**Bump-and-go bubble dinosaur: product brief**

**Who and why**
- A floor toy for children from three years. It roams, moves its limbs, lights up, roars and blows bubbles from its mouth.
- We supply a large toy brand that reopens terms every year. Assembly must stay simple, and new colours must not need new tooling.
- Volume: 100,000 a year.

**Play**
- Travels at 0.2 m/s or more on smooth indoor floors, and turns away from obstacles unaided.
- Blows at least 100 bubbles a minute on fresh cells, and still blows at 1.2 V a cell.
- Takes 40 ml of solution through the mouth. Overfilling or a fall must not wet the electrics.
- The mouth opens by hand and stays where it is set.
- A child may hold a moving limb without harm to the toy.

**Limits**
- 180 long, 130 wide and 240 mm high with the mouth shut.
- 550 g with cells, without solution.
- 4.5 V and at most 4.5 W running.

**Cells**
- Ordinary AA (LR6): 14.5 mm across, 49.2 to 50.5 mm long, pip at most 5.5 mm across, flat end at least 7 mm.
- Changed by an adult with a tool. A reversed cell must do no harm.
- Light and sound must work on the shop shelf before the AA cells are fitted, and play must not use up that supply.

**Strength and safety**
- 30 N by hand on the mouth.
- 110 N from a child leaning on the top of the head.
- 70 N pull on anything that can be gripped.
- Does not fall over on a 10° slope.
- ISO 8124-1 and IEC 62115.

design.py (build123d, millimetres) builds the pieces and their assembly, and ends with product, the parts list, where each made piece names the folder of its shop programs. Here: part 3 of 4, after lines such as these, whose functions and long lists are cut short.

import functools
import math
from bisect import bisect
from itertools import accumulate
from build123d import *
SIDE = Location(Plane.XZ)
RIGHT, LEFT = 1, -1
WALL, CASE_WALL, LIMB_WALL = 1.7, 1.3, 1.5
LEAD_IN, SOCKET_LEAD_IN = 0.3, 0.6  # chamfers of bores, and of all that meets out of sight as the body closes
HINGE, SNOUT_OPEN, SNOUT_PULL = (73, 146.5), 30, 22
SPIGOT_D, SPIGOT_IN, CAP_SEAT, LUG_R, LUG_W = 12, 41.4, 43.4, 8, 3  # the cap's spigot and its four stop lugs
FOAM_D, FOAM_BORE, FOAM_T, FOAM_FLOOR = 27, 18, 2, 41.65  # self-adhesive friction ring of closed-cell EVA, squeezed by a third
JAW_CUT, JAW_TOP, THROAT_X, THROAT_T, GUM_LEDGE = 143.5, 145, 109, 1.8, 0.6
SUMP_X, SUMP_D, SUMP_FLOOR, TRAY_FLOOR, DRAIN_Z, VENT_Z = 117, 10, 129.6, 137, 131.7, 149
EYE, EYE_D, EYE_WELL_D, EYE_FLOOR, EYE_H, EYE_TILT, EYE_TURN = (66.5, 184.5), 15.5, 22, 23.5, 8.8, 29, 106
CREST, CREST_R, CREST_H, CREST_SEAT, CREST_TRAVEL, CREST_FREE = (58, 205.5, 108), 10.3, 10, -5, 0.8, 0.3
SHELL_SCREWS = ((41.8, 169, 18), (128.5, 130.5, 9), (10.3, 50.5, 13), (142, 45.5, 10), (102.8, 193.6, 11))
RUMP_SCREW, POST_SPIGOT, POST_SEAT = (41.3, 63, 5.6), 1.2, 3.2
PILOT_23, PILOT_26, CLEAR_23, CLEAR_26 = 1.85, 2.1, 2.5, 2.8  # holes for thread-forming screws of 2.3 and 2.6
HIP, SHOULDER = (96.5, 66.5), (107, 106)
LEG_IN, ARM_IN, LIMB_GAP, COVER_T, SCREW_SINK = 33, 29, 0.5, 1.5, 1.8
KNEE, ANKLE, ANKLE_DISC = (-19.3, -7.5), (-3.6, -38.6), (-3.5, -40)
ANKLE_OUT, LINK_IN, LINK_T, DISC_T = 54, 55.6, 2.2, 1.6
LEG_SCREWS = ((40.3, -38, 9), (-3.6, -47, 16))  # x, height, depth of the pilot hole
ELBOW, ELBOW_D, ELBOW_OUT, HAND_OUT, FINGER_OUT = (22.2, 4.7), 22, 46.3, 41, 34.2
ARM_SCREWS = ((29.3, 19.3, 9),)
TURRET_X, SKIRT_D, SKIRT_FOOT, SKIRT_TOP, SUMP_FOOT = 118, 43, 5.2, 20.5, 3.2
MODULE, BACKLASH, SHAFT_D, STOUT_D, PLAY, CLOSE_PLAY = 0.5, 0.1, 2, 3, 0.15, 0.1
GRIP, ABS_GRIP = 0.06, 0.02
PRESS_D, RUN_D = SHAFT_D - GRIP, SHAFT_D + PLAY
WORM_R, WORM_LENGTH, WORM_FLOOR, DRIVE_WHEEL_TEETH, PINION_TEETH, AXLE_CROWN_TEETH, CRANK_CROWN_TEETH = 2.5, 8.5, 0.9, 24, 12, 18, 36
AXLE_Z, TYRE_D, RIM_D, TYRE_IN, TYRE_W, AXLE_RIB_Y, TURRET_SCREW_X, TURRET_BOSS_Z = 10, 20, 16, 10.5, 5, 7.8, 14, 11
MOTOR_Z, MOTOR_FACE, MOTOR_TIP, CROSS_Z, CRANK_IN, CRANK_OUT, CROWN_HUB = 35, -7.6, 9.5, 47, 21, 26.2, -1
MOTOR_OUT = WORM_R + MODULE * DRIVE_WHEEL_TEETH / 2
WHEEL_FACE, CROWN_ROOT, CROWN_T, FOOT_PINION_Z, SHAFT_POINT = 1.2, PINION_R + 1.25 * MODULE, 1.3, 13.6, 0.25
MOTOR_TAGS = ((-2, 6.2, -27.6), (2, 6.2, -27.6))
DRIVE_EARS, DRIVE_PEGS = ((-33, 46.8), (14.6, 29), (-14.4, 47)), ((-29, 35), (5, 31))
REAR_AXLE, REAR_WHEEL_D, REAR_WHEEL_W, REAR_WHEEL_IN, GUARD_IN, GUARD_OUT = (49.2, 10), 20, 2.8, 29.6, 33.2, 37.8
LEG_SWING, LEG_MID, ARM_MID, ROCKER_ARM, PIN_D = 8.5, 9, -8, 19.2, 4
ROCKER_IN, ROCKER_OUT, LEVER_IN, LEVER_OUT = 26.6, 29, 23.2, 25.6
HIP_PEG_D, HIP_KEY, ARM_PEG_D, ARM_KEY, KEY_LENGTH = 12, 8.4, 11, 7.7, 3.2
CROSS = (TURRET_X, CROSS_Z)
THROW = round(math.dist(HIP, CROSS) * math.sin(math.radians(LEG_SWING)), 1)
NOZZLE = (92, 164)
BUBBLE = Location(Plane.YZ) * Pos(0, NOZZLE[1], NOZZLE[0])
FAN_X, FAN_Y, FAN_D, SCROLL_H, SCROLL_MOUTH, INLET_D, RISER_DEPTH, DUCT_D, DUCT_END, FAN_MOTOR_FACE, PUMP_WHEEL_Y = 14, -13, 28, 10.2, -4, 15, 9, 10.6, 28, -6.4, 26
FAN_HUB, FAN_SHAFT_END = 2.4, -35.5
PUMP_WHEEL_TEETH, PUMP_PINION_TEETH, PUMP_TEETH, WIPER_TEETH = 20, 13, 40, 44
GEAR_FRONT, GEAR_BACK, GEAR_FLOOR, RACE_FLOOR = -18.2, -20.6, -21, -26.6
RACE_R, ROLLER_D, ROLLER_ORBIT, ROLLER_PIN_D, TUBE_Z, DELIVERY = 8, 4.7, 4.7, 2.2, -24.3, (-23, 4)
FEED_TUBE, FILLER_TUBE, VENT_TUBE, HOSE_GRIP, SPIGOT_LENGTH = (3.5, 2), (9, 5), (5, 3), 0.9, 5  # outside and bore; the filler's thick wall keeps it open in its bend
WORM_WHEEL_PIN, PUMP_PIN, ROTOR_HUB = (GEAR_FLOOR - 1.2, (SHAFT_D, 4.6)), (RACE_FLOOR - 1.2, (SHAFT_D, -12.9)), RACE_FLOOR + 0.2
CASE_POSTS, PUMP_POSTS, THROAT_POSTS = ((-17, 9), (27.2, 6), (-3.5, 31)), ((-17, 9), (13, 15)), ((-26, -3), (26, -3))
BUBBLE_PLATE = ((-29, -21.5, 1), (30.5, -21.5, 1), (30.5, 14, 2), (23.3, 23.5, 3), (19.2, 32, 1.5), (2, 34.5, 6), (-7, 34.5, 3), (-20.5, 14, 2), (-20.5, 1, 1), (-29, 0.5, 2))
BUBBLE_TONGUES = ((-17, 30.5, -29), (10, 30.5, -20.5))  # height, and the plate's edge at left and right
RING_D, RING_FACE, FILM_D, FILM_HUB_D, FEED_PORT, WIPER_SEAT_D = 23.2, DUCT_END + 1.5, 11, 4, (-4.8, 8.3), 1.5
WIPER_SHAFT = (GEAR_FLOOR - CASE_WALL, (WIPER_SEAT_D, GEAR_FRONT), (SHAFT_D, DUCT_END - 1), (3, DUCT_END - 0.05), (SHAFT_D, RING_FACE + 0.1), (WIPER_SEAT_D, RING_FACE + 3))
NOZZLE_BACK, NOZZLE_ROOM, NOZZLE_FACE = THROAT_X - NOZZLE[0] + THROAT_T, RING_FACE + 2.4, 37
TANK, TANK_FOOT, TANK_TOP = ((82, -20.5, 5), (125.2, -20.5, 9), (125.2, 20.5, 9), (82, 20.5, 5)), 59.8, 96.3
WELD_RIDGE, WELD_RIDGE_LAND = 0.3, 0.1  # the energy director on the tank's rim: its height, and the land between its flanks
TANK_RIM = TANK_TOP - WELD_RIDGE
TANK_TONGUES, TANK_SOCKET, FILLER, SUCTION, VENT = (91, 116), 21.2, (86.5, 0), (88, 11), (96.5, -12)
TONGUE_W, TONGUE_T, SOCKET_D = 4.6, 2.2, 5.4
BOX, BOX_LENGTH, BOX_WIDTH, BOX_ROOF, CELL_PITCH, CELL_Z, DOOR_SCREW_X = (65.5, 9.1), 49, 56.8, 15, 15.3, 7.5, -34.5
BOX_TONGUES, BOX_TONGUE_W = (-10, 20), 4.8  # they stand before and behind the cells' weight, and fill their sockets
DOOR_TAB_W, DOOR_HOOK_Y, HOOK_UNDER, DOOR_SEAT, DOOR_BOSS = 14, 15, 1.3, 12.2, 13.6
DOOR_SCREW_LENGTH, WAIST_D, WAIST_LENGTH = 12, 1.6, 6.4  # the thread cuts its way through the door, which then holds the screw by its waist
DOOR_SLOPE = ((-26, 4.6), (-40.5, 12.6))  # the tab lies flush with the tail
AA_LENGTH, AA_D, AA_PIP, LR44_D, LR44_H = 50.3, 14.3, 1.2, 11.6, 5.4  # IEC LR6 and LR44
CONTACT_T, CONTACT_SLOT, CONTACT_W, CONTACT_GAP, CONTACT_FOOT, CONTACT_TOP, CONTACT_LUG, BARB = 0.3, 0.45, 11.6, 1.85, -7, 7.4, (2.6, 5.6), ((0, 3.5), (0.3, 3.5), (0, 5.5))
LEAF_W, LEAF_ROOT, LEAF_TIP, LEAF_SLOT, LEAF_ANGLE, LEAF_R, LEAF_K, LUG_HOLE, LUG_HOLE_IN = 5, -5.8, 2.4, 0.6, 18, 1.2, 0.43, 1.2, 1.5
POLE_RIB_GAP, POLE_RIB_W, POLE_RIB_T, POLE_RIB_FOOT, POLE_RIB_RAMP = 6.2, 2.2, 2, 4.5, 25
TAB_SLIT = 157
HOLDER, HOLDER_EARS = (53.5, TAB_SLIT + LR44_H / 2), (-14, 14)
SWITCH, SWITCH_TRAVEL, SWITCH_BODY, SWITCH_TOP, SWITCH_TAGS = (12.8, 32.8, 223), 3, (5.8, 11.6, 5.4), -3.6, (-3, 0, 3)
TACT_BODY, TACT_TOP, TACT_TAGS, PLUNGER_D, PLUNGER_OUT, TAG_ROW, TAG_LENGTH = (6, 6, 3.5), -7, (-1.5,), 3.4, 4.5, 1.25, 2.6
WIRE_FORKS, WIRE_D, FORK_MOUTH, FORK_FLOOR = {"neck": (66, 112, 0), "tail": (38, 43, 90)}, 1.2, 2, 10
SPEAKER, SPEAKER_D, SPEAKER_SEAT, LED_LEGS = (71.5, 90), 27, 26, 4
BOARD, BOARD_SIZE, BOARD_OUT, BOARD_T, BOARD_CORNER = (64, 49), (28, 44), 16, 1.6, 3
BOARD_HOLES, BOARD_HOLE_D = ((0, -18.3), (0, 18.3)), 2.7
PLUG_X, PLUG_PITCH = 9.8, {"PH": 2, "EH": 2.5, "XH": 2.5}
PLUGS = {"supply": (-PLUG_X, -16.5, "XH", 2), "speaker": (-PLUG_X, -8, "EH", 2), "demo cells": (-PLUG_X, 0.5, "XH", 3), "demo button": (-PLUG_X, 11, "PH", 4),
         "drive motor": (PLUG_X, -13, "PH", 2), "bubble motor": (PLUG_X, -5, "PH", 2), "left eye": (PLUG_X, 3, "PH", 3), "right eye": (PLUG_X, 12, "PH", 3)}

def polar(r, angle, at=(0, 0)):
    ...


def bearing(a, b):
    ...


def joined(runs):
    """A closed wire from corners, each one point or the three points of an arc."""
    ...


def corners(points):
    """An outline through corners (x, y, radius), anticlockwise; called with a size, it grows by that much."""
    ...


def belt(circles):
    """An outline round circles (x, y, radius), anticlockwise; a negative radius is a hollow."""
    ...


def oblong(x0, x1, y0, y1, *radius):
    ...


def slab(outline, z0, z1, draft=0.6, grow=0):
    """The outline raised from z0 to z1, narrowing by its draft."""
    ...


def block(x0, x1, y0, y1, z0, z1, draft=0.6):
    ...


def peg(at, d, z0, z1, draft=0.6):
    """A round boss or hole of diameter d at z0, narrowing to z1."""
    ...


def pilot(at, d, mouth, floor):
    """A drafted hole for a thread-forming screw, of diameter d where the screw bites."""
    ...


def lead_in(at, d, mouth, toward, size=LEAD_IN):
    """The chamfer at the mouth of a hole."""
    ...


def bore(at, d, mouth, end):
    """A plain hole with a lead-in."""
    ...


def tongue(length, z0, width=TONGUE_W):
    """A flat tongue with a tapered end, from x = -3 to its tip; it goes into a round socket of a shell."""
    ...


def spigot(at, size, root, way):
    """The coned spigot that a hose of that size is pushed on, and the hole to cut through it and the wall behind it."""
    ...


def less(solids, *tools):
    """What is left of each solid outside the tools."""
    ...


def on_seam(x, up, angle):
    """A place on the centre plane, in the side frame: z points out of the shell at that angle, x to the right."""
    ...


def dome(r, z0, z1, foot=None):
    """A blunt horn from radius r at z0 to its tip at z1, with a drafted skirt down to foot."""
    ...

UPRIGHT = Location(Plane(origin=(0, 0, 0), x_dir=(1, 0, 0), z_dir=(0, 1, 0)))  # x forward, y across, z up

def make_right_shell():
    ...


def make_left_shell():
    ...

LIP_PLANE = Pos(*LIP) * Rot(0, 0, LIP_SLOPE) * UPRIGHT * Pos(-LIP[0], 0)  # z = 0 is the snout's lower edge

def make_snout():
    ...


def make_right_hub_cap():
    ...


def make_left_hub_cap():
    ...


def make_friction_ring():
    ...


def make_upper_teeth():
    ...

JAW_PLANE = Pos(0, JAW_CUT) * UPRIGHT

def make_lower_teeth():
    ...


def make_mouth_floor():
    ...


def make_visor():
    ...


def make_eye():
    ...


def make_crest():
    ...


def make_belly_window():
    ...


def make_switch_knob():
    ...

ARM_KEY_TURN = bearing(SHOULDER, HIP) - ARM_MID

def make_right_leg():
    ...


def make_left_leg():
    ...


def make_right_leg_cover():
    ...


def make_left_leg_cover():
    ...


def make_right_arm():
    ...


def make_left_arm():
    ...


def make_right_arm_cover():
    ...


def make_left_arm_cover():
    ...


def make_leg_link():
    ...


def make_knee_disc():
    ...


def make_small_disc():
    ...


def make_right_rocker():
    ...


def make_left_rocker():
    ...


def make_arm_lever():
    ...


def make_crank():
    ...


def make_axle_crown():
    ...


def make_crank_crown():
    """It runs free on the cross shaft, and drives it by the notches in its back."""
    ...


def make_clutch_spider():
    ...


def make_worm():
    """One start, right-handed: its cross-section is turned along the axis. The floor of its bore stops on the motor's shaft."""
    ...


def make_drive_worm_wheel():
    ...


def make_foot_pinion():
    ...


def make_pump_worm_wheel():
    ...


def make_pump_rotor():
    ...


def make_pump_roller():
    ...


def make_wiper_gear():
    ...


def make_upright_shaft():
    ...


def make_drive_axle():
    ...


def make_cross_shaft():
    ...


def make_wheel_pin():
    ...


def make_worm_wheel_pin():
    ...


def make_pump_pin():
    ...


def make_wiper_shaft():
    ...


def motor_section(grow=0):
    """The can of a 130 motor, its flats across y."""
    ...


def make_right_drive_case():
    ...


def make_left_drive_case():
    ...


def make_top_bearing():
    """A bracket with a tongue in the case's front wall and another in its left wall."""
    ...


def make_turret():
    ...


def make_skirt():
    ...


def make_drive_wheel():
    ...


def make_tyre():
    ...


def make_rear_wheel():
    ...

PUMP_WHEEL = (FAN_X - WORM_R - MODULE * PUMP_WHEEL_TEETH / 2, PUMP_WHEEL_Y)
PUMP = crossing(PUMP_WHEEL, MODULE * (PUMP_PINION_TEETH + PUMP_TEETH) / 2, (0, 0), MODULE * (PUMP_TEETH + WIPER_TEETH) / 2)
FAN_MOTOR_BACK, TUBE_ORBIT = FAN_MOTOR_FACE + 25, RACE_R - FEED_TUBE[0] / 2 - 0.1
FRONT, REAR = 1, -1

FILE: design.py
def blower_body(half, grow):
    """Scroll, riser, duct and the pockets of motor, worm and wheel in one half of the case, grown by the wall."""
    reach = FAN_D / 2 + 1
    x, r = (FAN_X, reach) if half == FRONT else ((FAN_X + reach + SCROLL_MOUTH) / 2, (FAN_X + reach - SCROLL_MOUTH) / 2)
    drum = lambda at, radius: UPRIGHT * peg((at, 0), 2 * (radius + grow), -30, 50, 0)
    pocket = lambda x0, x1, y0, y1, deep: slab(oblong(x0, x1, y0, y1), 0, deep + grow, grow=grow)
    parts = [drum(x, r) & pocket(-20, 40, FAN_Y - SCROLL_H / 2, FAN_Y + SCROLL_H / 2, 20), drum(FAN_X, 10.08) & pocket(FAN_X - 7.65, FAN_X + 7.65, FAN_MOTOR_FACE - 0.15, FAN_MOTOR_BACK + 0.15, 12),
             pocket(FAN_X - 5.3, FAN_X + 7.3, FAN_MOTOR_BACK - 1, FAN_MOTOR_BACK + 3.4, 5.3), drum(FAN_X, 3.6) & pocket(0, 30, FAN_MOTOR_BACK + 1, PUMP_WHEEL_Y + 4.5, 6),
             peg(PUMP_WHEEL, 12 + 2 * grow, 0, 2.2 + grow)]
    if grow and half == FRONT:
        parts.append(drum(x, r) & block(-5, 5.5, FAN_Y, -3, 0, 20))  # web between scroll and duct
    riser = slab(belt(((0, FAN_Y + 1, DUCT_D / 2), (0, 0, DUCT_D / 2))), 0, RISER_DEPTH + grow, grow=grow)
    return [*parts, peg((0, 0), DUCT_D + 2 * grow, 0, DUCT_END + (not grow)) if half == FRONT else riser]


def worm_wheel_way():
    return peg(PUMP_WHEEL, 9.2, 0, 12)


def air_inlet():
    return UPRIGHT * peg((FAN_X, 0), INLET_D, FAN_Y - 12, FAN_Y, 0)


def blower_case(half):
    throat = THROAT_X - NOZZLE[0]
    with BuildPart() as case:
        add([slab(corners(BUBBLE_PLATE), 0, CASE_WALL, 0), *blower_body(half, CASE_WALL)])
        if half == FRONT:
            add([peg(PUMP_WHEEL, 4.4, 3, 6), *(peg(at, 4.8, 1, throat) for at in THROAT_POSTS)])
            holes = [*bore(PUMP_WHEEL, SHAFT_D - ABS_GRIP, 2.2, WORM_WHEEL_PIN[1][1]), *(peg(at, CLEAR_23, -1, 2, 0) for at in CASE_POSTS), *(pilot(at, PILOT_23, throat, 8) for at in THROAT_POSTS)]
        else:
            add([*(peg(at, 5.2, 1, 9) for at in CASE_POSTS if at not in PUMP_POSTS), *(peg(at, 5.2, 1, -GEAR_FLOOR) for at in PUMP_POSTS), peg(PUMP, 4.6, 1, -GEAR_FRONT - 0.2), peg((0, 0), 5, RISER_DEPTH, -GEAR_FRONT - 0.2)])
            add([Pos(edge, y) * Rot(0, 0, turn) * tongue(4, 0) for y, *edges in BUBBLE_TONGUES for turn, edge in zip((0, 180), edges)])
            holes = [worm_wheel_way(), *bore(PUMP, SHAFT_D - ABS_GRIP, -GEAR_FRONT - 0.2, -PUMP_PIN[1][1]), peg((0, 0), RUN_D, -GEAR_FRONT, 5, -0.6), lead_in((0, 0), RUN_D + 0.2, RISER_DEPTH, 20),
                     *(pilot(at, PILOT_23, 0, 7.8) for at in CASE_POSTS), *(pilot(at, PILOT_23, -GEAR_FLOOR, 14) for at in PUMP_POSTS),
                     block(FAN_X + 3.6, FAN_X + 7.2, FAN_MOTOR_BACK + 1.5, FAN_MOTOR_BACK + 3.3, 4, 8, 0)]
        add(blower_body(half, 0), mode=Mode.SUBTRACT)
        # The motor's boss passes into the scroll; air comes in from below
        add([*holes, UPRIGHT * peg((FAN_X, 0), 6.2, FAN_Y, 0, 0), air_inlet()], mode=Mode.SUBTRACT)
        if half == REAR:
            mirror(about=Plane.XY, mode=Mode.REPLACE)
    return case.part


def make_front_blower_case():
    return blower_case(FRONT)


def make_rear_blower_case():
    return blower_case(REAR)


def tube_slots():
    """They grip the tube where it enters and leaves the race, and are open to the lid."""
    floor = GEAR_FLOOR - CASE_WALL - 0.1
    return [slot for x in (PUMP[0] - TUBE_ORBIT, PUMP[0] + TUBE_ORBIT) for slot in (block(x - 1.5, x + 1.5, PUMP[1] - 9, PUMP[1] - 6.5, floor, RACE_FLOOR, -0.6),
                                                                                     block(x - 2, x + 2, PUMP[1] - 9.5, PUMP[1] - 6, RACE_FLOOR, RACE_FLOOR + 0.6, 45))]


def make_pump_cover():
    """It covers the gears, and carries the pump's race, which is open behind so that the tube can be laid round the rollers."""
    back = GEAR_FLOOR - CASE_WALL
    gears = [(at, MODULE * (teeth + 2) + 1.2) for at, teeth in (((0, 0), WIPER_TEETH), (PUMP, PUMP_TEETH), (PUMP_WHEEL, PUMP_PINION_TEETH))]
    race = corners(((PUMP[0] - RACE_R, PUMP[1] - 7.3), (PUMP[0] + RACE_R, PUMP[1] - 7.3), (PUMP[0] + RACE_R, PUMP[1] + RACE_R, RACE_R - 0.1), (PUMP[0] - RACE_R, PUMP[1] + RACE_R, RACE_R - 0.1)))
    with BuildPart() as cover:
        add([peg(at, d + 2.2, back, GEAR_FRONT + 0.2, 0.6) for at, d in gears])
        add([slab(belt(((*post, 3.6), (*at, 4))), back, GEAR_FLOOR, 0) for post, at in zip(PUMP_POSTS, ((-8, 10), (5, 11)))])
        add(slab(race, back, RACE_FLOOR, grow=CASE_WALL))
        # Posts for the lid, collars that locate the cover on the case, and the blind socket that keeps the worm wheel's pin in
        add([*(peg(at, 5, back, RACE_FLOOR) for at in PUMP_POSTS), *(peg(at, 7, GEAR_FLOOR, GEAR_FLOOR + 0.8, 0) for at in PUMP_POSTS), peg(PUMP_WHEEL, 4.4, back + 0.5, back - 1, 3)])
        add([*(peg(at, d, GEAR_FLOOR, -16, 0) for at, d in gears), slab(race, GEAR_FLOOR + 0.1, RACE_FLOOR, -0.6, -0.03), slab(race, RACE_FLOOR, RACE_FLOOR + 0.8, 40, SOCKET_LEAD_IN)], mode=Mode.SUBTRACT)
        add([*tube_slots(), peg((0, 0), 4.8, -24, -19, 0), *bore(PUMP_WHEEL, SHAFT_D + 0.1, GEAR_FLOOR, back),
             *(hole for at in PUMP_POSTS for hole in (peg(at, CLEAR_23, -28, -19, 0), peg(at, 4.85, GEAR_FLOOR, -19, -12)))], mode=Mode.SUBTRACT)
    return cover.part


def make_pump_lid():
    back = RACE_FLOOR - CASE_WALL
    with BuildPart() as lid:
        add([slab(belt(((*PUMP_POSTS[0], 3.5), (*PUMP_POSTS[1], 3.5), (*PUMP, RACE_R + CASE_WALL))), RACE_FLOOR, back, 0), peg(PUMP, 4.4, back + 0.5, back - 1, 3)])
        add([peg(at, 6.9, RACE_FLOOR, RACE_FLOOR + 0.8, 0) for at in PUMP_POSTS])
        add([*bore(PUMP, SHAFT_D + 0.1, RACE_FLOOR, back), *(hole for at in PUMP_POSTS for hole in (peg(at, CLEAR_23, -30, -24, 0), peg(at, 4.95, RACE_FLOOR, -24, -12)))], mode=Mode.SUBTRACT)
    return lid.part


def make_impeller():
    height = MOTOR_TIP - FAN_HUB + 1.1
    with BuildPart() as fan:
        with BuildSketch():
            Circle(FAN_D / 2)
        extrude(amount=1)
        with BuildSketch(Plane.XY.offset(1)):
            Circle(2.3)
            with PolarLocations(FAN_D / 2 - 3.4, 10):
                SlotOverall(7, 1, rotation=25)
        extrude(amount=height - 1, taper=0.6)
        add(bore((0, 0), PRESS_D, 0, MOTOR_TIP - FAN_HUB), mode=Mode.SUBTRACT)
    return fan.part


def make_film_ring():
    duct = DUCT_D + 2 * CASE_WALL - 0.5
    nipple, port = spigot(FEED_PORT, FEED_TUBE, DUCT_END, -1)
    with BuildPart() as ring:
        add([peg((0, 0), RING_D, DUCT_END, RING_FACE, 0), peg((0, 0), duct + 2, DUCT_END, DUCT_END - 2.8, 0), nipple])
        add([peg((0, 0), duct, DUCT_END, DUCT_END - 3, -0.6), lead_in((0, 0), duct, DUCT_END - 2.8, DUCT_END), peg((0, 0), FILM_D, DUCT_END, RING_FACE, 0)], mode=Mode.SUBTRACT)
        # The spokes lie behind the face, so that the film spans the whole ring
        with BuildSketch(Plane.XY.offset(DUCT_END)):
            with PolarLocations((FILM_D + FILM_HUB_D) / 4, 3, 30):
                Rectangle((FILM_D - FILM_HUB_D) / 2 + 0.6, 1.3)
        extrude(amount=1.15)
        add(peg((0, 0), FILM_HUB_D, DUCT_END, RING_FACE, 0))
        add([peg((0, 0), RUN_D, DUCT_END, RING_FACE, 0), port], mode=Mode.SUBTRACT)
    return ring.part


def make_wiper():
    with BuildPart() as wiper:
        with BuildSketch():
            Circle(FILM_HUB_D / 2 - 0.1)
        extrude(amount=WIPER_SHAFT[-1][1] - WIPER_SHAFT[-2][1])
        with BuildSketch():
            with Locations((5.5, 0)):
                SlotOverall(9.4, 1.2)
        extrude(amount=1.6)
        add([peg((0, 0), WIPER_SEAT_D - GRIP, 0, 4, 0), lead_in((0, 0), WIPER_SEAT_D - GRIP, 0, 4, 0.15)], mode=Mode.SUBTRACT)
    return wiper.part


def drip_notch():
    return block(-2.6, 2.6, -16.5, -9.5, NOZZLE_BACK - 1, NOZZLE_ROOM - 0.3)


def make_nozzle():
    back, room, face, r, mouth = NOZZLE_BACK, NOZZLE_ROOM, NOZZLE_FACE, RING_D / 2 + 0.05, FILM_D / 2 + 0.2
    with BuildPart() as nozzle:
        with BuildSketch(Plane.XZ):
            Polygon((r + 0.1, back + LEAD_IN), (r + 0.1 + LEAD_IN, back), (r + 1.35, back), (r + 1.2, room + 0.4), (r + 0.3, room + 1.2), (9, room + 1.2), (8.9, face), (mouth, face), (mouth + 0.1, room),
                    (r - 0.8, room), (r - 0.75, RING_FACE), (r, RING_FACE), align=None)
        revolve(axis=Axis.Z)
        with PolarLocations(7.4, 14):
            add(dome(1.15, face - 0.05, face + 0.9))
        add(drip_notch(), mode=Mode.SUBTRACT)
        add(slab(corners(((-2.4, -11.6), (0, -15.5, 0.6), (2.4, -11.6))), room - 0.3, room + 0.8, 0))  # drips leave this point, over the mouth's floor
    return nozzle.part


def make_tank():
    """As moulded, with its ridge against the lid: the weld melts the ridge, and the tank rises until its whole rim is joined."""
    foot, margin = TANK_FOOT - WELD_RIDGE, (CASE_WALL - WELD_RIDGE_LAND) / 2 - WELD_RIDGE
    with BuildPart() as tank:
        add(slab(corners(TANK), TANK_RIM, foot))
        fillet(tank.faces().sort_by(Axis.Z)[0].edges(), 2.5)
        add(slab(corners(TANK), TANK_RIM, foot + CASE_WALL, grow=-CASE_WALL), mode=Mode.SUBTRACT)
        fillet(tank.faces().filter_by(Axis.Z).sort_by(Axis.Z)[1].edges(), 2.5 - CASE_WALL)
        add(slab(corners(TANK), TANK_RIM, TANK_TOP, 45, -margin) - slab(corners(TANK), TANK_RIM, TANK_TOP, -45, margin - CASE_WALL))
    return tank.part


def make_tank_lid():
    top, dip = TANK_TOP + TONGUE_T, TANK_FOOT + CASE_WALL + 1
    spigots, ports = zip(*(spigot(at, size, top, 1) for at, size in ((FILLER, FILLER_TUBE), (SUCTION, FEED_TUBE), (VENT, VENT_TUBE))))
    with BuildPart() as lid:
        add([slab(corners(TANK), TANK_TOP, top, 0, 0.6), *(Pos(x, way * TANK_SOCKET) * Rot(0, 0, way * 90) * tongue(5, TANK_TOP) for x in TANK_TONGUES for way in (1, -1))])
        add(slab(corners(TANK), TANK_TOP, TANK_TOP - 1.5, 3, -CASE_WALL - 0.05))  # tongue of the weld
        add(slab(corners(TANK), TANK_TOP - 2, top - CASE_WALL, 1, -CASE_WALL - 1.1), mode=Mode.SUBTRACT)
        add([*spigots, peg(SUCTION, 6, top - CASE_WALL, dip, 0.55)])  # the pump draws from the floor through a dip pipe
        add([*ports, peg(SUCTION, 3.6, dip, top - CASE_WALL, 0.55)], mode=Mode.SUBTRACT)
    return lid.part


# ---------------------------------------------------------------- cells and contacts

def contact_pocket(width, floor, mouth):
    """The T-slot for a contact whose back lies on y = 0 and whose leaves face -y."""
    return [block(-width / 2 - 0.1, width / 2 + 0.1, -CONTACT_SLOT, 0, floor, mouth, -0.6), block(-width / 2 + 1, width / 2 - 1, -3, -0.1, floor, mouth, -0.6)]


def pole_ribs():
    """The ribs before the slot of a plus contact, with a ramp for the cell's shoulder."""
    face, inner = -CONTACT_GAP - AA_PIP, POLE_RIB_GAP / 2
    ramp = Pos(0, face, CELL_Z) * Rot(POLE_RIB_RAMP, 0, 0) * block(-CONTACT_W, CONTACT_W, -5, 0, -CELL_Z, 0, 0)
    return less([block(way * inner, way * (inner + POLE_RIB_W), face, face + POLE_RIB_T, BOX_ROOF, POLE_RIB_FOOT) for way in (1, -1)], ramp)


BOX_END = AA_LENGTH / 2 + CONTACT_GAP


def make_battery_box():
    x, y, top, waist, tip = BOX_LENGTH / 2, BOX_WIDTH / 2, BOX_ROOF + CASE_WALL, DOOR_SEAT + WAIST_LENGTH, DOOR_SEAT + DOOR_SCREW_LENGTH
    with BuildPart() as box:
        add([*(slab(oblong(-x, x, -y, y, 1.5), top - TONGUE_T, z) for z in (0, top)), *(Pos(at, way * y) * Rot(0, 0, way * 90) * tongue(2.8, top - TONGUE_T, BOX_TONGUE_W) for at in BOX_TONGUES for way in (1, -1))])
        add([slab(belt(((DOOR_SCREW_X + 1, 0, DOOR_TAB_W / 2), (-x, 0, DOOR_TAB_W / 2))), top - TONGUE_T, top, 0), peg((DOOR_SCREW_X, 0), 7, top - 1, DOOR_BOSS), peg((DOOR_SCREW_X, 0), 5.2, top, tip + 1.8)])
        add(block(-x + CASE_WALL, x - CASE_WALL, -BOX_END + 1.25, BOX_END - 1.25, 0, BOX_ROOF), mode=Mode.SUBTRACT)
        # Saddles of the three cells
        cells = [Pos(k * CELL_PITCH, 0, CELL_Z) * Rot(90, 0, 0) * peg((0, 0), AA_D + 0.4, -y, y, 0) for k in (-1, 0, 1)]
        add(less([block(-x + 0.8, x - 0.8, at - 0.6, at + 0.6, BOX_ROOF + 0.5, CELL_Z + 1.5) for at in (-16, 16)], *cells))
        for turn in (0, 180):
            end = Rot(0, 0, turn) * Pos(0, BOX_END)
            add([*(end * Pos(CELL_PITCH, 0) * s for s in (*contact_pocket(CONTACT_W, BOX_ROOF, -1), block(-1.5, 1.5, -1, 0, BOX_ROOF - 1, 20, 0))),
                 *(end * Pos(-CELL_PITCH / 2, 0) * s for s in contact_pocket(CONTACT_W + CELL_PITCH, BOX_ROOF, -1))], mode=Mode.SUBTRACT)
        add([Rot(0, 0, 0 if k else 180) * Pos(k * CELL_PITCH, BOX_END) * rib for k in (-1, 0, 1) for rib in pole_ribs()])
        add([pilot((DOOR_SCREW_X, 0), PILOT_23, waist, tip + 0.8), peg((DOOR_SCREW_X, 0), CLEAR_23 + 0.2, DOOR_BOSS, waist), lead_in((DOOR_SCREW_X, 0), CLEAR_23 + 0.2, DOOR_BOSS, tip, SOCKET_LEAD_IN),
             *(block(x - 2, x + 1, at - 3.3, at + 3.3, -1, 2.7, 0) for at in (-DOOR_HOOK_Y, DOOR_HOOK_Y))], mode=Mode.SUBTRACT)
    return box.part


def under_door_tab(lift=0):
    """The room under the slope of the door's tab."""
    (x0, z0), (x1, z1) = DOOR_SLOPE
    return Solid.extrude(Face(Wire.make_polygon([(x, -10, z) for x, z in ((x0 + lift, -1), (x0 + lift, z0 + lift), (x1 + lift / 2, z1 + lift), (x1 - 1, z1 + lift), (x1 - 1.5, -1))])), (0, 20, 0))


def door_tab():
    """The side outline of the door's tab."""
    x, (foot, tip) = -BOX_LENGTH / 2 - 0.15, DOOR_SLOPE
    return Wire.make_polygon([(p[0], -10, p[1]) for p in ((x + 2, -1.4), (x + 2, 0), (x, 0), (x - 0.1, foot[1] + 1.1), (tip[0], tip[1] + 1.45), tip, foot, (foot[0] + 0.1, -1.4))])


def make_battery_door():
    x, y = BOX_LENGTH / 2, BOX_WIDTH / 2
    with BuildPart() as door:
        add(slab(oblong(-x, x, -y, y, 1.5), -1.4, 0, 0))
        add(Solid.extrude(Face(door_tab()), (0, 20, 0)) & slab(belt(((DOOR_SCREW_X + 1, 0, DOOR_TAB_W / 2), (-x + 5, 0, DOOR_TAB_W / 2))), -2, 20))
        add(peg((DOOR_SCREW_X, 0), 7.2, 6, DOOR_BOSS) - under_door_tab(0.4))
        add([hook for at in (-DOOR_HOOK_Y, DOOR_HOOK_Y) for hook in (block(x - 1.4, x, at - 3, at + 3, 0, 2.5, 0), block(x - 1.4, x + 2.8, at - 3, at + 3, HOOK_UNDER, 2.5, 0))])
        add([peg((DOOR_SCREW_X, 0), 4.9, 6, DOOR_SEAT), peg((DOOR_SCREW_X, 0), PILOT_23 + 0.05, 0, 20, 0)], mode=Mode.SUBTRACT)
    return door.part


HOLDER_END, HOLDER_RIM = 1.5 * LR44_H + CONTACT_GAP, -CONTACT_FOOT + 0.1
holder_outline = oblong(-CONTACT_W / 2 - 1.5, CONTACT_W / 2 + 1.5, -HOLDER_END - 1.5, HOLDER_END + 1.5, 1)
holder_ears = belt([(0, y, 3.2) for y in HOLDER_EARS])


def make_button_cell_holder():
    floor = -CONTACT_TOP - 0.1
    with BuildPart() as holder:
        add([slab(outline, floor - CASE_WALL, HOLDER_RIM) for outline in (holder_outline, holder_ears)])
        add([block(-LR44_D / 2 - 0.1, LR44_D / 2 + 0.1, -HOLDER_END, HOLDER_END, floor, HOLDER_RIM, -0.6), *(peg((0, y), CLEAR_23, -10, 10, -0.6) for y in HOLDER_EARS),
             block(-9, -5, TAB_SLIT - HOLDER[1] - 0.6, TAB_SLIT - HOLDER[1] + 0.6, -4, 9, -0.6)], mode=Mode.SUBTRACT)
        add([Rot(0, 0, turn) * block(-1.4, 1.4, HOLDER_END - 0.6, HOLDER_END, -10, floor + 0.1, 0) for turn in (0, 180)], mode=Mode.SUBTRACT)
        add(block(-0.6, 0.6, -7.5, 7.5, floor, -LR44_D / 2 - 0.05, 0))
    return holder.part


def make_button_cell_cover():
    with BuildPart() as cover:
        add([*(slab(outline, 0, CASE_WALL, 0) for outline in (holder_outline, holder_ears)), block(-0.6, 0.6, -7.5, 7.5, 0, LR44_D / 2 + 0.05 - HOLDER_RIM, 0)])
        with Locations(*((0, y) for y in HOLDER_EARS)):
            Hole(CLEAR_23 / 2)
    return cover.part


def contact(leaves, lug):
    """A strip contact: its back on z = 0, with a sprung leaf lanced out for each cell and two barbs that bite into its slot."""
    t, half, a = CONTACT_T, max(leaves) + CONTACT_W / 2, math.radians(LEAF_ANGLE)
    run = LEAF_TIP - LEAF_ROOT - a * (LEAF_R + LEAF_K * t)
    bent = lambda r, angle, along=0: (0, LEAF_ROOT + r * math.sin(angle) + along * math.cos(a), t + LEAF_R - r * math.cos(angle) + along * math.sin(a))
    with BuildPart() as strip:
        with BuildSketch():
            with Locations((0, (CONTACT_FOOT + CONTACT_TOP) / 2)):
                Rectangle(2 * half, CONTACT_TOP - CONTACT_FOOT)
            for way in (1, -1):
                Polygon(*[(way * (half + x), y) for x, y in BARB][::way], align=None)
            if lug:
                with Locations((0, CONTACT_TOP)):
                    Rectangle(*CONTACT_LUG, align=(Align.CENTER, Align.MIN))
                with Locations((0, CONTACT_TOP + CONTACT_LUG[1] - LUG_HOLE_IN)):
                    Circle(LUG_HOLE / 2, mode=Mode.SUBTRACT)
            with Locations(*((x, LEAF_ROOT) for x in leaves)):
                Rectangle(LEAF_W + 2 * LEAF_SLOT, LEAF_TIP - LEAF_ROOT + LEAF_SLOT, align=(Align.CENTER, Align.MIN), mode=Mode.SUBTRACT)
        extrude(amount=t)
        side = Face(joined([[bent(LEAF_R + t, k * a / 2) for k in range(3)], [bent(LEAF_R + t, a, run)], [bent(LEAF_R, a, run)], [bent(LEAF_R, k * a / 2) for k in (2, 1, 0)]]))
        add([Pos(x - LEAF_W / 2, 0) * Solid.extrude(side, (LEAF_W, 0, 0)) for x in leaves])
    return strip.part


def make_cell_terminal():
    return contact((0,), True)


def make_cell_bridge():
    return contact((-CELL_PITCH / 2, CELL_PITCH / 2), False)


def make_board():
    with BuildPart() as board:
        with BuildSketch():
            RectangleRounded(*BOARD_SIZE, BOARD_CORNER)
            with Locations(*BOARD_HOLES):
                Circle(BOARD_HOLE_D / 2, mode=Mode.SUBTRACT)
        extrude(amount=BOARD_T)
    return board.part


# ---------------------------------------------------------------- bought parts

def turned(*profile):
    with BuildPart() as part:
        with BuildSketch(Plane.XZ):
            Polygon(*profile, align=None)
        revolve(axis=Axis.Z)
    return part.part


def make_screw(d, length):
    """Pan-head thread-forming screw with a cross recess."""
    head, high = round(1.9 * d, 1), 0.83 * d
    with BuildPart() as screw:
        add(turned((0, -length), (0.1 * d, -length), (d / 2, 0.8 * d - length), (d / 2, 0), (head / 2, 0), (head / 2, 0.58 * high), (0.63 * d, high), (0, high)))
        with Locations((0, 0, high)):
            Box(d, 0.5, 1.8, mode=Mode.SUBTRACT)
            Box(0.5, d, 1.8, mode=Mode.SUBTRACT)
    return screw.part


def make_door_screw():
    with BuildPart() as screw:
        add(make_screw(2.3, DOOR_SCREW_LENGTH))
        with BuildSketch():
            Circle(2)
            Circle(WAIST_D / 2, mode=Mode.SUBTRACT)
        extrude(amount=-WAIST_LENGTH, mode=Mode.SUBTRACT)
    return screw.part


def make_motor_can():
    with BuildPart() as can:
        add([slab(motor_section, -25, 0, 0), peg((0, 0), 6, 0, 1.6, 0), peg((0, 0), 10, -25, -27, 0), *(block(x - 0.8, x + 0.8, y - 0.2, y + 0.2, -25, z, 0) for x, y, z in MOTOR_TAGS)])
        Hole(SHAFT_D / 2 + 0.02)
    return can.part


def make_motor_shaft(back):
    return turned((0, back), (SHAFT_D / 2, back), (SHAFT_D / 2, MOTOR_TIP), (0, MOTOR_TIP))


def make_aa_cell():
    r, shoulder = AA_D / 2, AA_LENGTH - AA_PIP
    return turned((0, 0), (r - 0.4, 0), (r, 0.5), (r, shoulder - 0.5), (r - 0.4, shoulder), (2.55, shoulder), (2.55, AA_LENGTH), (0, AA_LENGTH))


def make_button_cell():
    """The can is plus, the small cap minus."""
    return turned((0, 0), (LR44_D / 2, 0), (LR44_D / 2, LR44_H - 0.5), (4.5, LR44_H - 0.5), (4.5, LR44_H), (0, LR44_H))


def make_led():
    with BuildPart() as led:
        add([turned((0, 0), (1.9, 0), (1.9, 1), (1.5, 1), (1.5, 3.66), (1.3, 4.4), (0.75, 4.95), (0, 5.16)), block(-1.5, 1.5, -0.25, 0.25, -LED_LEGS, 0, 0)])
    return led.part


def make_speaker():
    r = SPEAKER_D / 2
    return turned((0, -5), (6.5, -5), (6.5, -3), (r, -2), (r, 0), (r - 1.5, 0), (5, -1.4), (0, -0.8))


def make_switch_body(size, top, tags, slot):
    width, length, height = size
    with BuildPart() as body:
        add([block(-width / 2, width / 2, -length / 2, length / 2, top - height, top, 0),
             *(block(x - 0.2, x + 0.2, y - 0.4, y + 0.4, top - height, top - height - TAG_LENGTH, 0) for x in (-TAG_ROW, TAG_ROW) for y in tags)])
        add(block(-1.8, 1.8, -slot / 2, slot / 2, top - 1.7, top, 0), mode=Mode.SUBTRACT)
    return body.part


def make_switch_slider():
    return block(-1.5, 1.5, -1.5, 1.5, SWITCH_TOP - 1.65, SWITCH_TOP + 4, 0)


def make_switch_plunger():
    return peg((0, 0), PLUNGER_D, TACT_TOP - 0.7, TACT_TOP + PLUNGER_OUT, 0)


def hose(path, d, inside):
    with BuildPart() as tube:
        with BuildSketch(Plane(origin=path @ 0, z_dir=path % 0)):
            Circle(d / 2)
            Circle(inside / 2, mode=Mode.SUBTRACT)
        sweep(path=path)
    return tube.part


def bent_line(points):
    """A line through corners (x, y, z, radius)."""
    edges, here = [], Vector(points[0][:3])
    for before, corner, after in zip(points, points[1:], points[2:]):
        c = Vector(corner[:3])
        u, v = (c - Vector(before[:3])).normalized(), (Vector(after[:3]) - c).normalized()
        cut = corner[3] * math.tan(math.radians(u.get_angle(v) / 2))
        edges += [Edge.make_line(here, c - u * cut)] * ((c - u * cut - here).length > 1e-4) + [Edge.make_tangent_arc(c - u * cut, u, c + v * cut)]
        here = c + v * cut
    return Wire([*edges, Edge.make_line(here, points[-1][:3])])


def make_feed_tube():
    """From the tank's dip pipe round the pump's race to the film ring, in the bubble unit's frame."""
    r, (x, y) = TUBE_ORBIT, PUMP
    tank = lambda up: (SUCTION[1], up - NOZZLE[1], SUCTION[0] - NOZZLE[0])
    return hose(bent_line([tank(TANK_TOP + TONGUE_T + 0.2), (*tank(112), 12), (x + r, -24, TUBE_Z, 12), (x + r, y + r, TUBE_Z, r), (x - r, y + r, TUBE_Z, r), (x - r, DELIVERY[1], TUBE_Z, 5),
                           (*DELIVERY, TUBE_Z, 5), (*DELIVERY, 8, 5), (*FEED_PORT, 8, 5), (*FEED_PORT, DUCT_END - 0.2)]), *FEED_TUBE)


def mouth_hose(size, height, at):
    """From a spigot behind the mouth in one bend to a spigot on the tank."""
    return hose(bent_line([(THROAT_X - 0.2, at[1], height), (*at, height, THROAT_X - SPIGOT_LENGTH - 0.3 - at[0]), (*at, TANK_TOP + TONGUE_T + 0.2)]), *size)


def make_filler_tube():
    return mouth_hose(FILLER_TUBE, DRAIN_Z, FILLER)


def make_vent_tube():
    return mouth_hose(VENT_TUBE, VENT_Z, VENT)


# ---------------------------------------------------------------- places

def flank(side, at=(0, 0), out=0, turn=0):
    """The place of a piece that serves both sides, with its z pointing out of that side."""
    return SIDE * Pos(*at[:2], side * out) * Rot(0, 0, turn) * Rot(0 if side == RIGHT else 180, 0, 0)


def pivoted(at, turn):
    return SIDE * Pos(*at) * Rot(0, 0, turn)


def limb_pose(crank):
    """Turn of the rocker and direction of the arm's lever at that angle of the crank."""
    rock = bearing(HIP, polar(THROW, crank, CROSS)) - bearing(HIP, CROSS)
    return rock, bearing(SHOULDER, polar(ROCKER_ARM, bearing(HIP, SHOULDER) + rock, HIP))


def meshed(turn, teeth, at, other_teeth, other):
    """The turn of the other gear that puts its teeth into this one's gaps."""
    return bearing(other, at) + (180 + (bearing(at, other) - turn) * teeth) / other_teeth


def worm_turn(along, facing):
    return facing - 360 * along / (math.pi * MODULE)


def spot(place, *point):
    return [round(v, 2) for v in (place * Pos(*point)).position]


SIDES, FLIP = (RIGHT, LEFT), Rot(180, 0, 0)
CRANK = {RIGHT: bearing(HIP, CROSS) + 90 + LEG_SWING, LEFT: bearing(HIP, CROSS) + LEG_SWING}  # a quarter turn apart
ROCK, LEVER = ({side: limb_pose(CRANK[side])[k] for side in SIDES} for k in (0, 1))
LEG = {side: pivoted(HIP, LEG_MID + ROCK[side]) for side in SIDES}
ARM = {side: pivoted(SHOULDER, LEVER[side] - ARM_KEY_TURN) for side in SIDES}

TURRET, DRIVE_CASE, BATTERY = Pos(TURRET_X, 0), SIDE * Pos(TURRET_X, 0), Pos(BOX[0], 0, BOX[1])
DRIVE_MOTOR = Pos(TURRET_X + MOTOR_FACE, MOTOR_OUT, MOTOR_Z) * Location(Plane.YZ)
FAN_MOTOR = BUBBLE * Location(Plane(origin=(FAN_X, FAN_MOTOR_FACE, 0), x_dir=(0, 0, -1), z_dir=(0, -1, 0)))
FAN_WORM_END = FAN_SHAFT_END - WORM_FLOOR
PUMP_WHEEL_TURN = 180 / PUMP_WHEEL_TEETH
PUMP_TURN = meshed(PUMP_WHEEL_TURN, PUMP_PINION_TEETH, PUMP_WHEEL, PUMP_TEETH, PUMP)
WIPER_TURN = meshed(PUMP_TURN, PUMP_TEETH, PUMP, WIPER_TEETH, (0, 0))
ROTOR = BUBBLE * Pos(*PUMP) * Rot(0, 0, PUMP_TURN)
CREST_PLACE, SWITCH_PLACE = SIDE * on_seam(*CREST), SIDE * on_seam(*SWITCH)
KNOB_PLACE = SWITCH_PLACE * Pos(0, -SWITCH_TRAVEL / 2)
BOARD_PLACE, HOLDER_PLACE, SPEAKER_PLACE = SIDE * Pos(*BOARD, -BOARD_OUT), SIDE * Pos(*HOLDER), flank(LEFT, SPEAKER, SPEAKER_SEAT - 0.05)
LED = {side: flank(side, EYE, EYE_FLOOR - WALL - 1, 90) for side in SIDES}
CONTACT_UP = Rot(90, 0, 0)
BOX_ENDS = [BATTERY * Rot(0, 0, turn) * Pos(0, BOX_END - 0.02, CELL_Z) for turn in (0, 180)]
TERMINALS = [*(end * Pos(CELL_PITCH, 0) * CONTACT_UP for end in BOX_ENDS),
             *(HOLDER_PLACE * Rot(0, 0, turn) * Pos(0, HOLDER_END - 0.02) * Rot(0, 180, 0) * CONTACT_UP for turn in (0, 180))]


def on_limb(limb, side, at, out, turn=0):
    return limb[side] * Pos(*at[:2], side * out) * Rot(0, 0, turn) * Rot(0 if side == RIGHT else 180, 0, 0)


# The plated 2.3 x 8 screws, by what they hold
SCREWS = {"right leg": [on_limb(LEG, RIGHT, s, LEG_IN + SCREW_SINK) * FLIP for s in LEG_SCREWS], "left leg": [on_limb(LEG, LEFT, s, LEG_IN + SCREW_SINK) * FLIP for s in LEG_SCREWS],
          "right arm": [on_limb(ARM, RIGHT, s, ARM_IN + SCREW_SINK) * FLIP for s in ARM_SCREWS], "left arm": [on_limb(ARM, LEFT, s, ARM_IN + SCREW_SINK) * FLIP for s in ARM_SCREWS],
          "skirt": [TURRET * Pos(x, 0, TURRET_BOSS_Z - 1.5) * FLIP for x in (-TURRET_SCREW_X, TURRET_SCREW_X)],
          "drive case": [DRIVE_CASE * Pos(*at, 2) for at in DRIVE_EARS],
          "blower case": [BUBBLE * Pos(*at, CASE_WALL) for at in CASE_POSTS],
          "board": [BOARD_PLACE * Pos(*at, BOARD_T) for at in BOARD_HOLES],
          "right cap": [flank(RIGHT, HINGE, CAP_SEAT)], "left cap": [flank(LEFT, HINGE, CAP_SEAT)]}


def screws(*groups):
    held = [group for group, places in SCREWS.items() for _ in places]
    return [f"Screw-{n + 1}" for n, group in enumerate(held) if group in groups]


def copies(piece, *numbers):
    return [f"{piece}-{n}" for n in numbers]


def one(*pieces):
    return [f"{piece}-1" for piece in pieces]


def put(names, way=None, travel=40, **words):
    return {"put": names, **({"from": list(way), "travel": travel} if way else {}), **words}


def hinge(name, at, axis, on="frame", moves=None, **words):
    return {"name": name, "type": "hinge", "on": on, "moves": moves or name, "at": list(at), "axis": list(axis), **words}


def lead(colour, *points):
    """A 26 AWG wire through these points."""
    runs = [Vector(b) - Vector(a) for a, b in zip(points, points[1:])]
    ways = [(come / come.length ** 2 + go / go.length ** 2).normalized() for come, go in zip(runs[:1] + runs, runs + runs[-1:])]
    return {"d": WIRE_D, "finish": f"{colour} plastic", "through": [["frame", [round(v, 2) for v in p], [round(v, 3) for v in w]] for p, w in zip(points, ways)]}


def pin(plug, number, lift=0):
    x, y, series, _ = PLUGS[plug]
    return spot(BOARD_PLACE, x, y + PLUG_PITCH[series] * (number - 1), BOARD_T + lift)


def to_plug(colour, plug, number, *points):
    return lead(colour, *points, pin(plug, number, 12), pin(plug, number, 6), pin(plug, number))


def beside(k, *points, step=(0, 1.5, 0)):
    """The way of the k-th wire of a pair."""
    return [list(Vector(p) + Vector(step) * k) for p in points]


def switch_tag(place, size, top, side, y):
    """The end of a switch's tag, and the way on from it."""
    return [spot(place, side * TAG_ROW, y, top - size[2] - TAG_LENGTH - out) for out in (0, 2.5)]


def fork(name, n):
    """The way of the n-th lead through a fork: down the neck, or forward out of the tail."""
    x, up, turn = WIRE_FORKS[name]
    return [spot(pivoted((x, up), turn), WIRE_D * (n % 2 - 0.5), along, WIRE_D * (n // 2 + 0.5) - FORK_FLOOR) for along in (3, 0, -3)]


def down_the_neck(n):
    top, held, foot = fork("neck", n)
    return [(top[0] + 3, top[1], 128), top, held, foot, (foot[0], foot[1] - 3, 92)]


def lug(terminal, out=0):
    return spot(terminal, 0, CONTACT_TOP + CONTACT_LUG[1] + out, CONTACT_T / 2)


if __name__ == "__main__":
    screw, eye, link, knee_disc, small_disc, friction_ring = make_screw(2.3, 8), make_eye(), make_leg_link(), make_knee_disc(), make_small_disc(), make_friction_ring()
    lever, crank, worm, wheel, tyre, rear_wheel, roller = make_arm_lever(), make_crank(), make_worm(), make_drive_wheel(), make_tyre(), make_rear_wheel(), make_pump_roller()
    can, terminal, bridge, aa_cell, button_cell, led = make_motor_can(), make_cell_terminal(), make_cell_bridge(), make_aa_cell(), make_button_cell(), make_led()
    shell_screw, holder_screw, wheel_pin = make_screw(2.6, 10), make_screw(2.3, 25), make_wheel_pin()
    pivot_screw, pump_screw = make_screw(2.3, 16), make_screw(2.3, 12)
    assembly = Compound(children=[
        SIDE * make_left_shell(),  # Left shell-1
        SIDE * make_right_shell(),  # Right shell-1
        SIDE * make_snout(),  # Snout-1
        SIDE * LIP_PLANE * make_upper_teeth(),  # Upper teeth-1
        SIDE * JAW_PLANE * make_lower_teeth(),  # Lower teeth-1
        SIDE * JAW_PLANE * make_mouth_floor(),  # Mouth floor-1
        pivoted(HINGE, 0) * make_right_hub_cap(),  # Right hub cap-1
        pivoted(HINGE, 0) * make_left_hub_cap(),  # Left hub cap-1
        *[flank(side, HINGE, FOAM_FLOOR) * friction_ring for side in SIDES],  # Friction ring
        SIDE * make_visor(),  # Visor-1
        *[flank(side, EYE, EYE_FLOOR - 0.5, EYE_TURN) * eye for side in SIDES],  # Eye
        CREST_PLACE * make_crest(),  # Crest-1
        SIDE * make_belly_window(),  # Belly window-1
        KNOB_PLACE * make_switch_knob(),  # Switch knob-1
        LEG[RIGHT] * make_right_leg(),  # Right leg-1
        LEG[LEFT] * make_left_leg(),  # Left leg-1
        LEG[RIGHT] * make_right_leg_cover(),  # Right leg cover-1
        LEG[LEFT] * make_left_leg_cover(),  # Left leg cover-1
        ARM[RIGHT] * make_right_arm(),  # Right arm-1
        ARM[LEFT] * make_left_arm(),  # Left arm-1
        ARM[RIGHT] * make_right_arm_cover(),  # Right arm cover-1
        ARM[LEFT] * make_left_arm_cover(),  # Left arm cover-1
        *[on_limb(LEG, side, KNEE, LINK_IN, bearing(KNEE, ANKLE_DISC)) * link for side in SIDES],  # Leg link
        *[on_limb(LEG, side, KNEE, LINK_IN + 0.7) * knee_disc for side in SIDES],  # Knee disc
        *[on_limb(LEG, side, ANKLE_DISC, LINK_IN + 0.7, 30 if side == RIGHT else 210) * small_disc for side in SIDES],  # Small disc
        *[on_limb(ARM, side, ELBOW, ELBOW_OUT - 0.6, 115 if side == RIGHT else 295) * small_disc for side in SIDES],  # Small disc
        pivoted(HIP, ROCK[RIGHT]) * make_right_rocker(),  # Right rocker-1
        pivoted(HIP, ROCK[LEFT]) * make_left_rocker(),  # Left rocker-1
        *[flank(side, SHOULDER, 0, LEVER[side]) * lever for side in SIDES],  # Arm lever
        *[flank(side, CROSS, 0, CRANK[side]) * crank for side in SIDES],  # Crank
        flank(RIGHT, CROSS, 0, CRANK[RIGHT]) * make_cross_shaft(),  # Cross shaft-1
        flank(RIGHT, CROSS, 0, 180 / CRANK_CROWN_TEETH) * make_crank_crown(),  # Crank crown-1
        flank(RIGHT, CROSS, 0, 180 / CRANK_CROWN_TEETH) * make_clutch_spider(),  # Clutch spider-1
        DRIVE_CASE * make_left_drive_case(),  # Left drive case-1
        DRIVE_CASE * make_right_drive_case(),  # Right drive case-1
        DRIVE_MOTOR * can,  # Drive motor-1
        DRIVE_MOTOR * make_motor_shaft(-26.5),  # Drive motor rotor-1
        DRIVE_MOTOR * Pos(0, 0, MOTOR_TIP + WORM_FLOOR) * FLIP * Rot(0, 0, worm_turn(MOTOR_TIP + WORM_FLOOR + MOTOR_FACE, 180)) * worm,  # Worm-1
        FAN_MOTOR * Pos(0, 0, FAN_WORM_END) * Rot(0, 0, worm_turn(FAN_MOTOR_FACE - PUMP_WHEEL_Y - FAN_WORM_END, -90)) * worm,  # Worm-2
        TURRET * Pos(0, 0, MOTOR_Z) * make_drive_worm_wheel(),  # Drive worm wheel-1
        TURRET * make_upright_shaft(),  # Upright shaft-1
        TURRET * make_top_bearing(),  # Top bearing-1
        TURRET * Pos(0, 0, FOOT_PINION_Z) * make_foot_pinion(),  # Foot pinion-1
        TURRET * make_turret(),  # Turret-1
        TURRET * make_skirt(),  # Skirt-1
        flank(RIGHT, (TURRET_X, AXLE_Z)) * make_drive_axle(),  # Drive axle-1
        flank(RIGHT, (TURRET_X, AXLE_Z)) * make_axle_crown(),  # Axle crown-1
        *[flank(side, (TURRET_X, AXLE_Z), TYRE_IN) * wheel for side in SIDES],  # Drive wheel
        *[flank(side, (TURRET_X, AXLE_Z), TYRE_IN) * tyre for side in SIDES],  # Tyre
        *[flank(side, REAR_AXLE, REAR_WHEEL_IN) * rear_wheel for side in SIDES],  # Rear wheel
        *[flank(side, REAR_AXLE) * wheel_pin for side in SIDES],  # Wheel pin
        BUBBLE * make_rear_blower_case(),  # Rear blower case-1
        BUBBLE * make_front_blower_case(),  # Front blower case-1
        BUBBLE * make_pump_cover(),  # Pump cover-1
        BUBBLE * make_pump_lid(),  # Pump lid-1
        FAN_MOTOR * can,  # Bubble motor-1
        FAN_MOTOR * make_motor_shaft(FAN_SHAFT_END),  # Bubble motor rotor-1
        FAN_MOTOR * Pos(0, 0, FAN_HUB) * make_impeller(),  # Impeller-1
        BUBBLE * Pos(*PUMP_WHEEL) * Rot(0, 0, PUMP_WHEEL_TURN) * make_pump_worm_wheel(),  # Pump worm wheel-1
        BUBBLE * Pos(*PUMP_WHEEL) * make_worm_wheel_pin(),  # Worm wheel pin-1
        ROTOR * make_pump_rotor(),  # Pump rotor-1
        BUBBLE * Pos(*PUMP) * make_pump_pin(),  # Pump pin-1
        *[ROTOR * Pos(x, 0, RACE_FLOOR + 0.2) * roller for x in (-ROLLER_ORBIT, ROLLER_ORBIT)],  # Pump roller
        BUBBLE * Rot(0, 0, WIPER_TURN) * make_wiper_gear(),  # Wiper gear-1
        BUBBLE * make_wiper_shaft(),  # Wiper shaft-1
        BUBBLE * make_film_ring(),  # Film ring-1
        BUBBLE * Pos(0, 0, WIPER_SHAFT[-2][1]) * Rot(0, 0, -50) * make_wiper(),  # Wiper-1
        BUBBLE * make_nozzle(),  # Nozzle-1
        Pos() * make_tank(),  # Tank-1
        Pos() * make_tank_lid(),  # Tank lid-1
        BUBBLE * make_feed_tube(),  # Feed tube-1
        Pos() * make_filler_tube(),  # Filler tube-1
        Pos() * make_vent_tube(),  # Vent tube-1
        BATTERY * make_battery_box(),  # Battery box-1
        BATTERY * make_battery_door(),  # Battery door-1
        *[place * terminal for place in TERMINALS],  # Cell terminal
        *[end * Pos(-CELL_PITCH / 2, 0) * CONTACT_UP * bridge for end in BOX_ENDS],  # Cell bridge
        *[BATTERY * Pos(k * CELL_PITCH, 0, CELL_Z) * Rot(-90 if k else 90, 0, 0) * Pos(0, 0, -AA_LENGTH / 2) * aa_cell for k in (-1, 0, 1)],  # AA cell
        HOLDER_PLACE * make_button_cell_holder(),  # Button cell holder-1
        HOLDER_PLACE * Pos(0, 0, HOLDER_RIM) * make_button_cell_cover(),  # Button cell cover-1
        *[HOLDER_PLACE * Rot(-90, 0, 0) * Pos(0, 0, (k - 1.5) * LR44_H) * button_cell for k in range(3)],  # Button cell
        BOARD_PLACE * make_board(),  # Board-1
        SPEAKER_PLACE * make_speaker(),  # Speaker-1
        *[LED[side] * led for side in SIDES],  # Eye lamp
        SWITCH_PLACE * make_switch_body(SWITCH_BODY, SWITCH_TOP, SWITCH_TAGS, SWITCH_TRAVEL + 3.04),  # Slide switch-1
        KNOB_PLACE * make_switch_slider(),  # Slide switch slider-1
        CREST_PLACE * make_switch_body(TACT_BODY, TACT_TOP, TACT_TAGS, 3.6),  # Push switch-1
        CREST_PLACE * make_switch_plunger(),  # Push switch plunger-1
        *[place * screw for places in SCREWS.values() for place in places],  # Screw
        *[flank(RIGHT, at, POST_SEAT) * shell_screw for at in SHELL_SCREWS],  # Shell screw
        *[flank(side, at, face - KEY_LENGTH - 1.45) * FLIP * pivot_screw for at, face in ((HIP, ROCKER_OUT), (SHOULDER, LEVER_OUT)) for side in SIDES],  # Pivot screw
        *[BUBBLE * Pos(*at, NOZZLE_BACK - 0.15) * screw for at in THROAT_POSTS],  # Throat screw
        *[BUBBLE * Pos(*at, RACE_FLOOR - CASE_WALL) * FLIP * pump_screw for at in PUMP_POSTS],  # Pump screw
        flank(RIGHT, RUMP_SCREW, POST_SEAT) * make_screw(2.6, 8),  # Rump screw-1
        BATTERY * Pos(DOOR_SCREW_X, 0, DOOR_SEAT) * FLIP * make_door_screw(),  # Door screw-1
        *[HOLDER_PLACE * Pos(0, y, HOLDER_RIM + CASE_WALL) * holder_screw for y in HOLDER_EARS],  # Holder screw
    ])

    ORANGE, GREEN, YELLOW, RED, WHITE, TINTED = "#ff8a2b plastic", "#6fc22e plastic", "#fbb818 plastic", "#d81e34 plastic", "#f4f0fa plastic", "clear green"
    # Eyes, visor, window and tank are of clear ABS (MABS)
    MADE = {("ABS", ORANGE): ("Left shell", "Right shell", "Snout", "Mouth floor", "Right leg", "Left leg", "Right leg cover", "Left leg cover", "Right arm", "Left arm",
                              "Right arm cover", "Left arm cover", "Rear wheel", "Skirt", "Battery box", "Battery door"),
            ("ABS", GREEN): ("Leg link",),
            ("ABS", YELLOW): ("Right hub cap", "Left hub cap", "Knee disc", "Small disc", "Nozzle", "Film ring", "Front blower case", "Rear blower case", "Pump cover", "Pump lid"),
            ("ABS", RED): ("Crest", "Switch knob"),
            ("ABS", WHITE): ("Upper teeth", "Lower teeth", "Left drive case", "Right drive case", "Button cell holder", "Button cell cover"),
            ("ABS", "#e6f5d0 plastic"): ("Eye",), ("ABS", TINTED): ("Visor", "Belly window"), ("ABS", "clear"): ("Tank", "Tank lid"),
            ("acetal (POM)", WHITE): ("Worm", "Axle crown", "Crank crown", "Clutch spider", "Pump rotor", "Right rocker", "Left rocker", "Turret", "Top bearing"), ("acetal (POM)", RED): ("Wiper",),
            ("PA6", "#e8e2cc plastic"): ("Drive worm wheel", "Foot pinion", "Pump worm wheel", "Wiper gear", "Pump roller", "Crank", "Arm lever"),
            ("PP", "black plastic"): ("Drive wheel", "Impeller"), ("TPE", "black rubber"): ("Tyre",), ("foam", "black rubber"): ("Friction ring",),
            ("cold-heading steel C10C", "nickel"): ("Upright shaft", "Cross shaft", "Wheel pin", "Worm wheel pin", "Pump pin"), ("stainless steel 304", "stainless steel"): ("Drive axle", "Wiper shaft"),
            ("spring steel", "nickel"): ("Cell terminal", "Cell bridge"), ("FR4", "green"): ("Board",)}
    pieces = {name: {"folder": name.lower().replace(" ", "_"), "material": material, "finish": finish} for (material, finish), names in MADE.items() for name in names}
    for name in ("Cell terminal", "Cell bridge", "Visor"):
        pieces[name]["flexible"] = True
    DRIVE_130, BUBBLE_130 = "brushed DC motor 130 with knurled shaft, 3-6 V, 9000 rpm, 2 W, with 100 nF across its tags", "brushed DC motor 130 with double-ended knurled shaft, 3-6 V, 9000 rpm, 2 W, with 100 nF across its tags"
    SLIDE, PUSH = "two-pole changeover slide switch 11.6 x 5.8 x 5.4, travel 3, 6 V 2 A", "long-travel tactile switch 6 x 6 x 8, travel 1, makes at 0.5, 12 V 50 mA"
    pieces |= {"Drive motor": {"bought": DRIVE_130, "finish": "zinc steel", "material": "steel", "grams": 16}, "Drive motor rotor": {"bought": DRIVE_130, "finish": "steel", "material": "steel", "grams": 0.9},
               "Bubble motor": {"bought": BUBBLE_130, "finish": "zinc steel", "material": "steel", "grams": 16}, "Bubble motor rotor": {"bought": BUBBLE_130, "finish": "steel", "material": "steel", "grams": 1.1},
               "Slide switch": {"bought": SLIDE, "finish": "nickel", "grams": 1}, "Slide switch slider": {"bought": SLIDE, "finish": "black plastic", "grams": 0.1},
               "Push switch": {"bought": PUSH, "finish": "black plastic", "grams": 0.25}, "Push switch plunger": {"bought": PUSH, "finish": "black plastic", "grams": 0.05},
               "Speaker": {"bought": "mylar speaker 27 mm, 8 ohm 0.25 W", "finish": "black plastic", "material": "ABS", "grams": 5}, "Eye lamp": {"bought": "LED 3", "finish": "clear amber"},
               "AA cell": {"bought": "CELL AA", "grams": 23}, "Button cell": {"bought": "alkaline button cell LR44, 1.5 V", "finish": "nickel", "material": "steel", "grams": 2},
               **{name: {"bought": f"silicone tube {d} x {inside}", "finish": "clear", "material": "silicone", "tube": d, "flexible": True, "grams": grams}
                  for name, (d, inside), grams in (("Feed tube", FEED_TUBE, 1.7), ("Filler tube", FILLER_TUBE, 2.5), ("Vent tube", VENT_TUBE, 0.9))},
               "Door screw": {"bought": "captive thread-forming pan-head screw 2.3 x 12, waisted", "finish": "zinc steel", "material": "steel", "grams": 0.4,
                              "threads": [{"male": True, "d": 2.3, "pitch": -1, "from": [0, 0, -WAIST_LENGTH], "to": [0, 0, -DOOR_SCREW_LENGTH]}]},
               "Pivot screw": {"bought": "TAPPING 2.3x16"}, "Throat screw": {"bought": "TAPPING 2.3x8", "material": "stainless steel 304", "finish": "stainless steel"}, "Pump screw": {"bought": "TAPPING 2.3x12"},
               "Screw": {"bought": "TAPPING 2.3x8"}, "Shell screw": {"bought": "TAPPING 2.6x10"}, "Rump screw": {"bought": "TAPPING 2.6x8"}, "Holder screw": {"bought": "TAPPING 2.3x25"}}

    FORE, AFT, FROM_LEFT, FROM_RIGHT, ABOVE, BELOW = (1, 0, 0), (-1, 0, 0), (0, 1, 0), (0, -1, 0), (0, 0, 1), (0, 0, -1)
    NAMED = (("right", "Right", RIGHT, 1, FROM_RIGHT, FROM_LEFT), ("left", "Left", LEFT, 2, FROM_LEFT, FROM_RIGHT))
    outward = lambda angle: (round(math.cos(math.radians(angle)), 4), 0, round(math.sin(math.radians(angle)), 4))
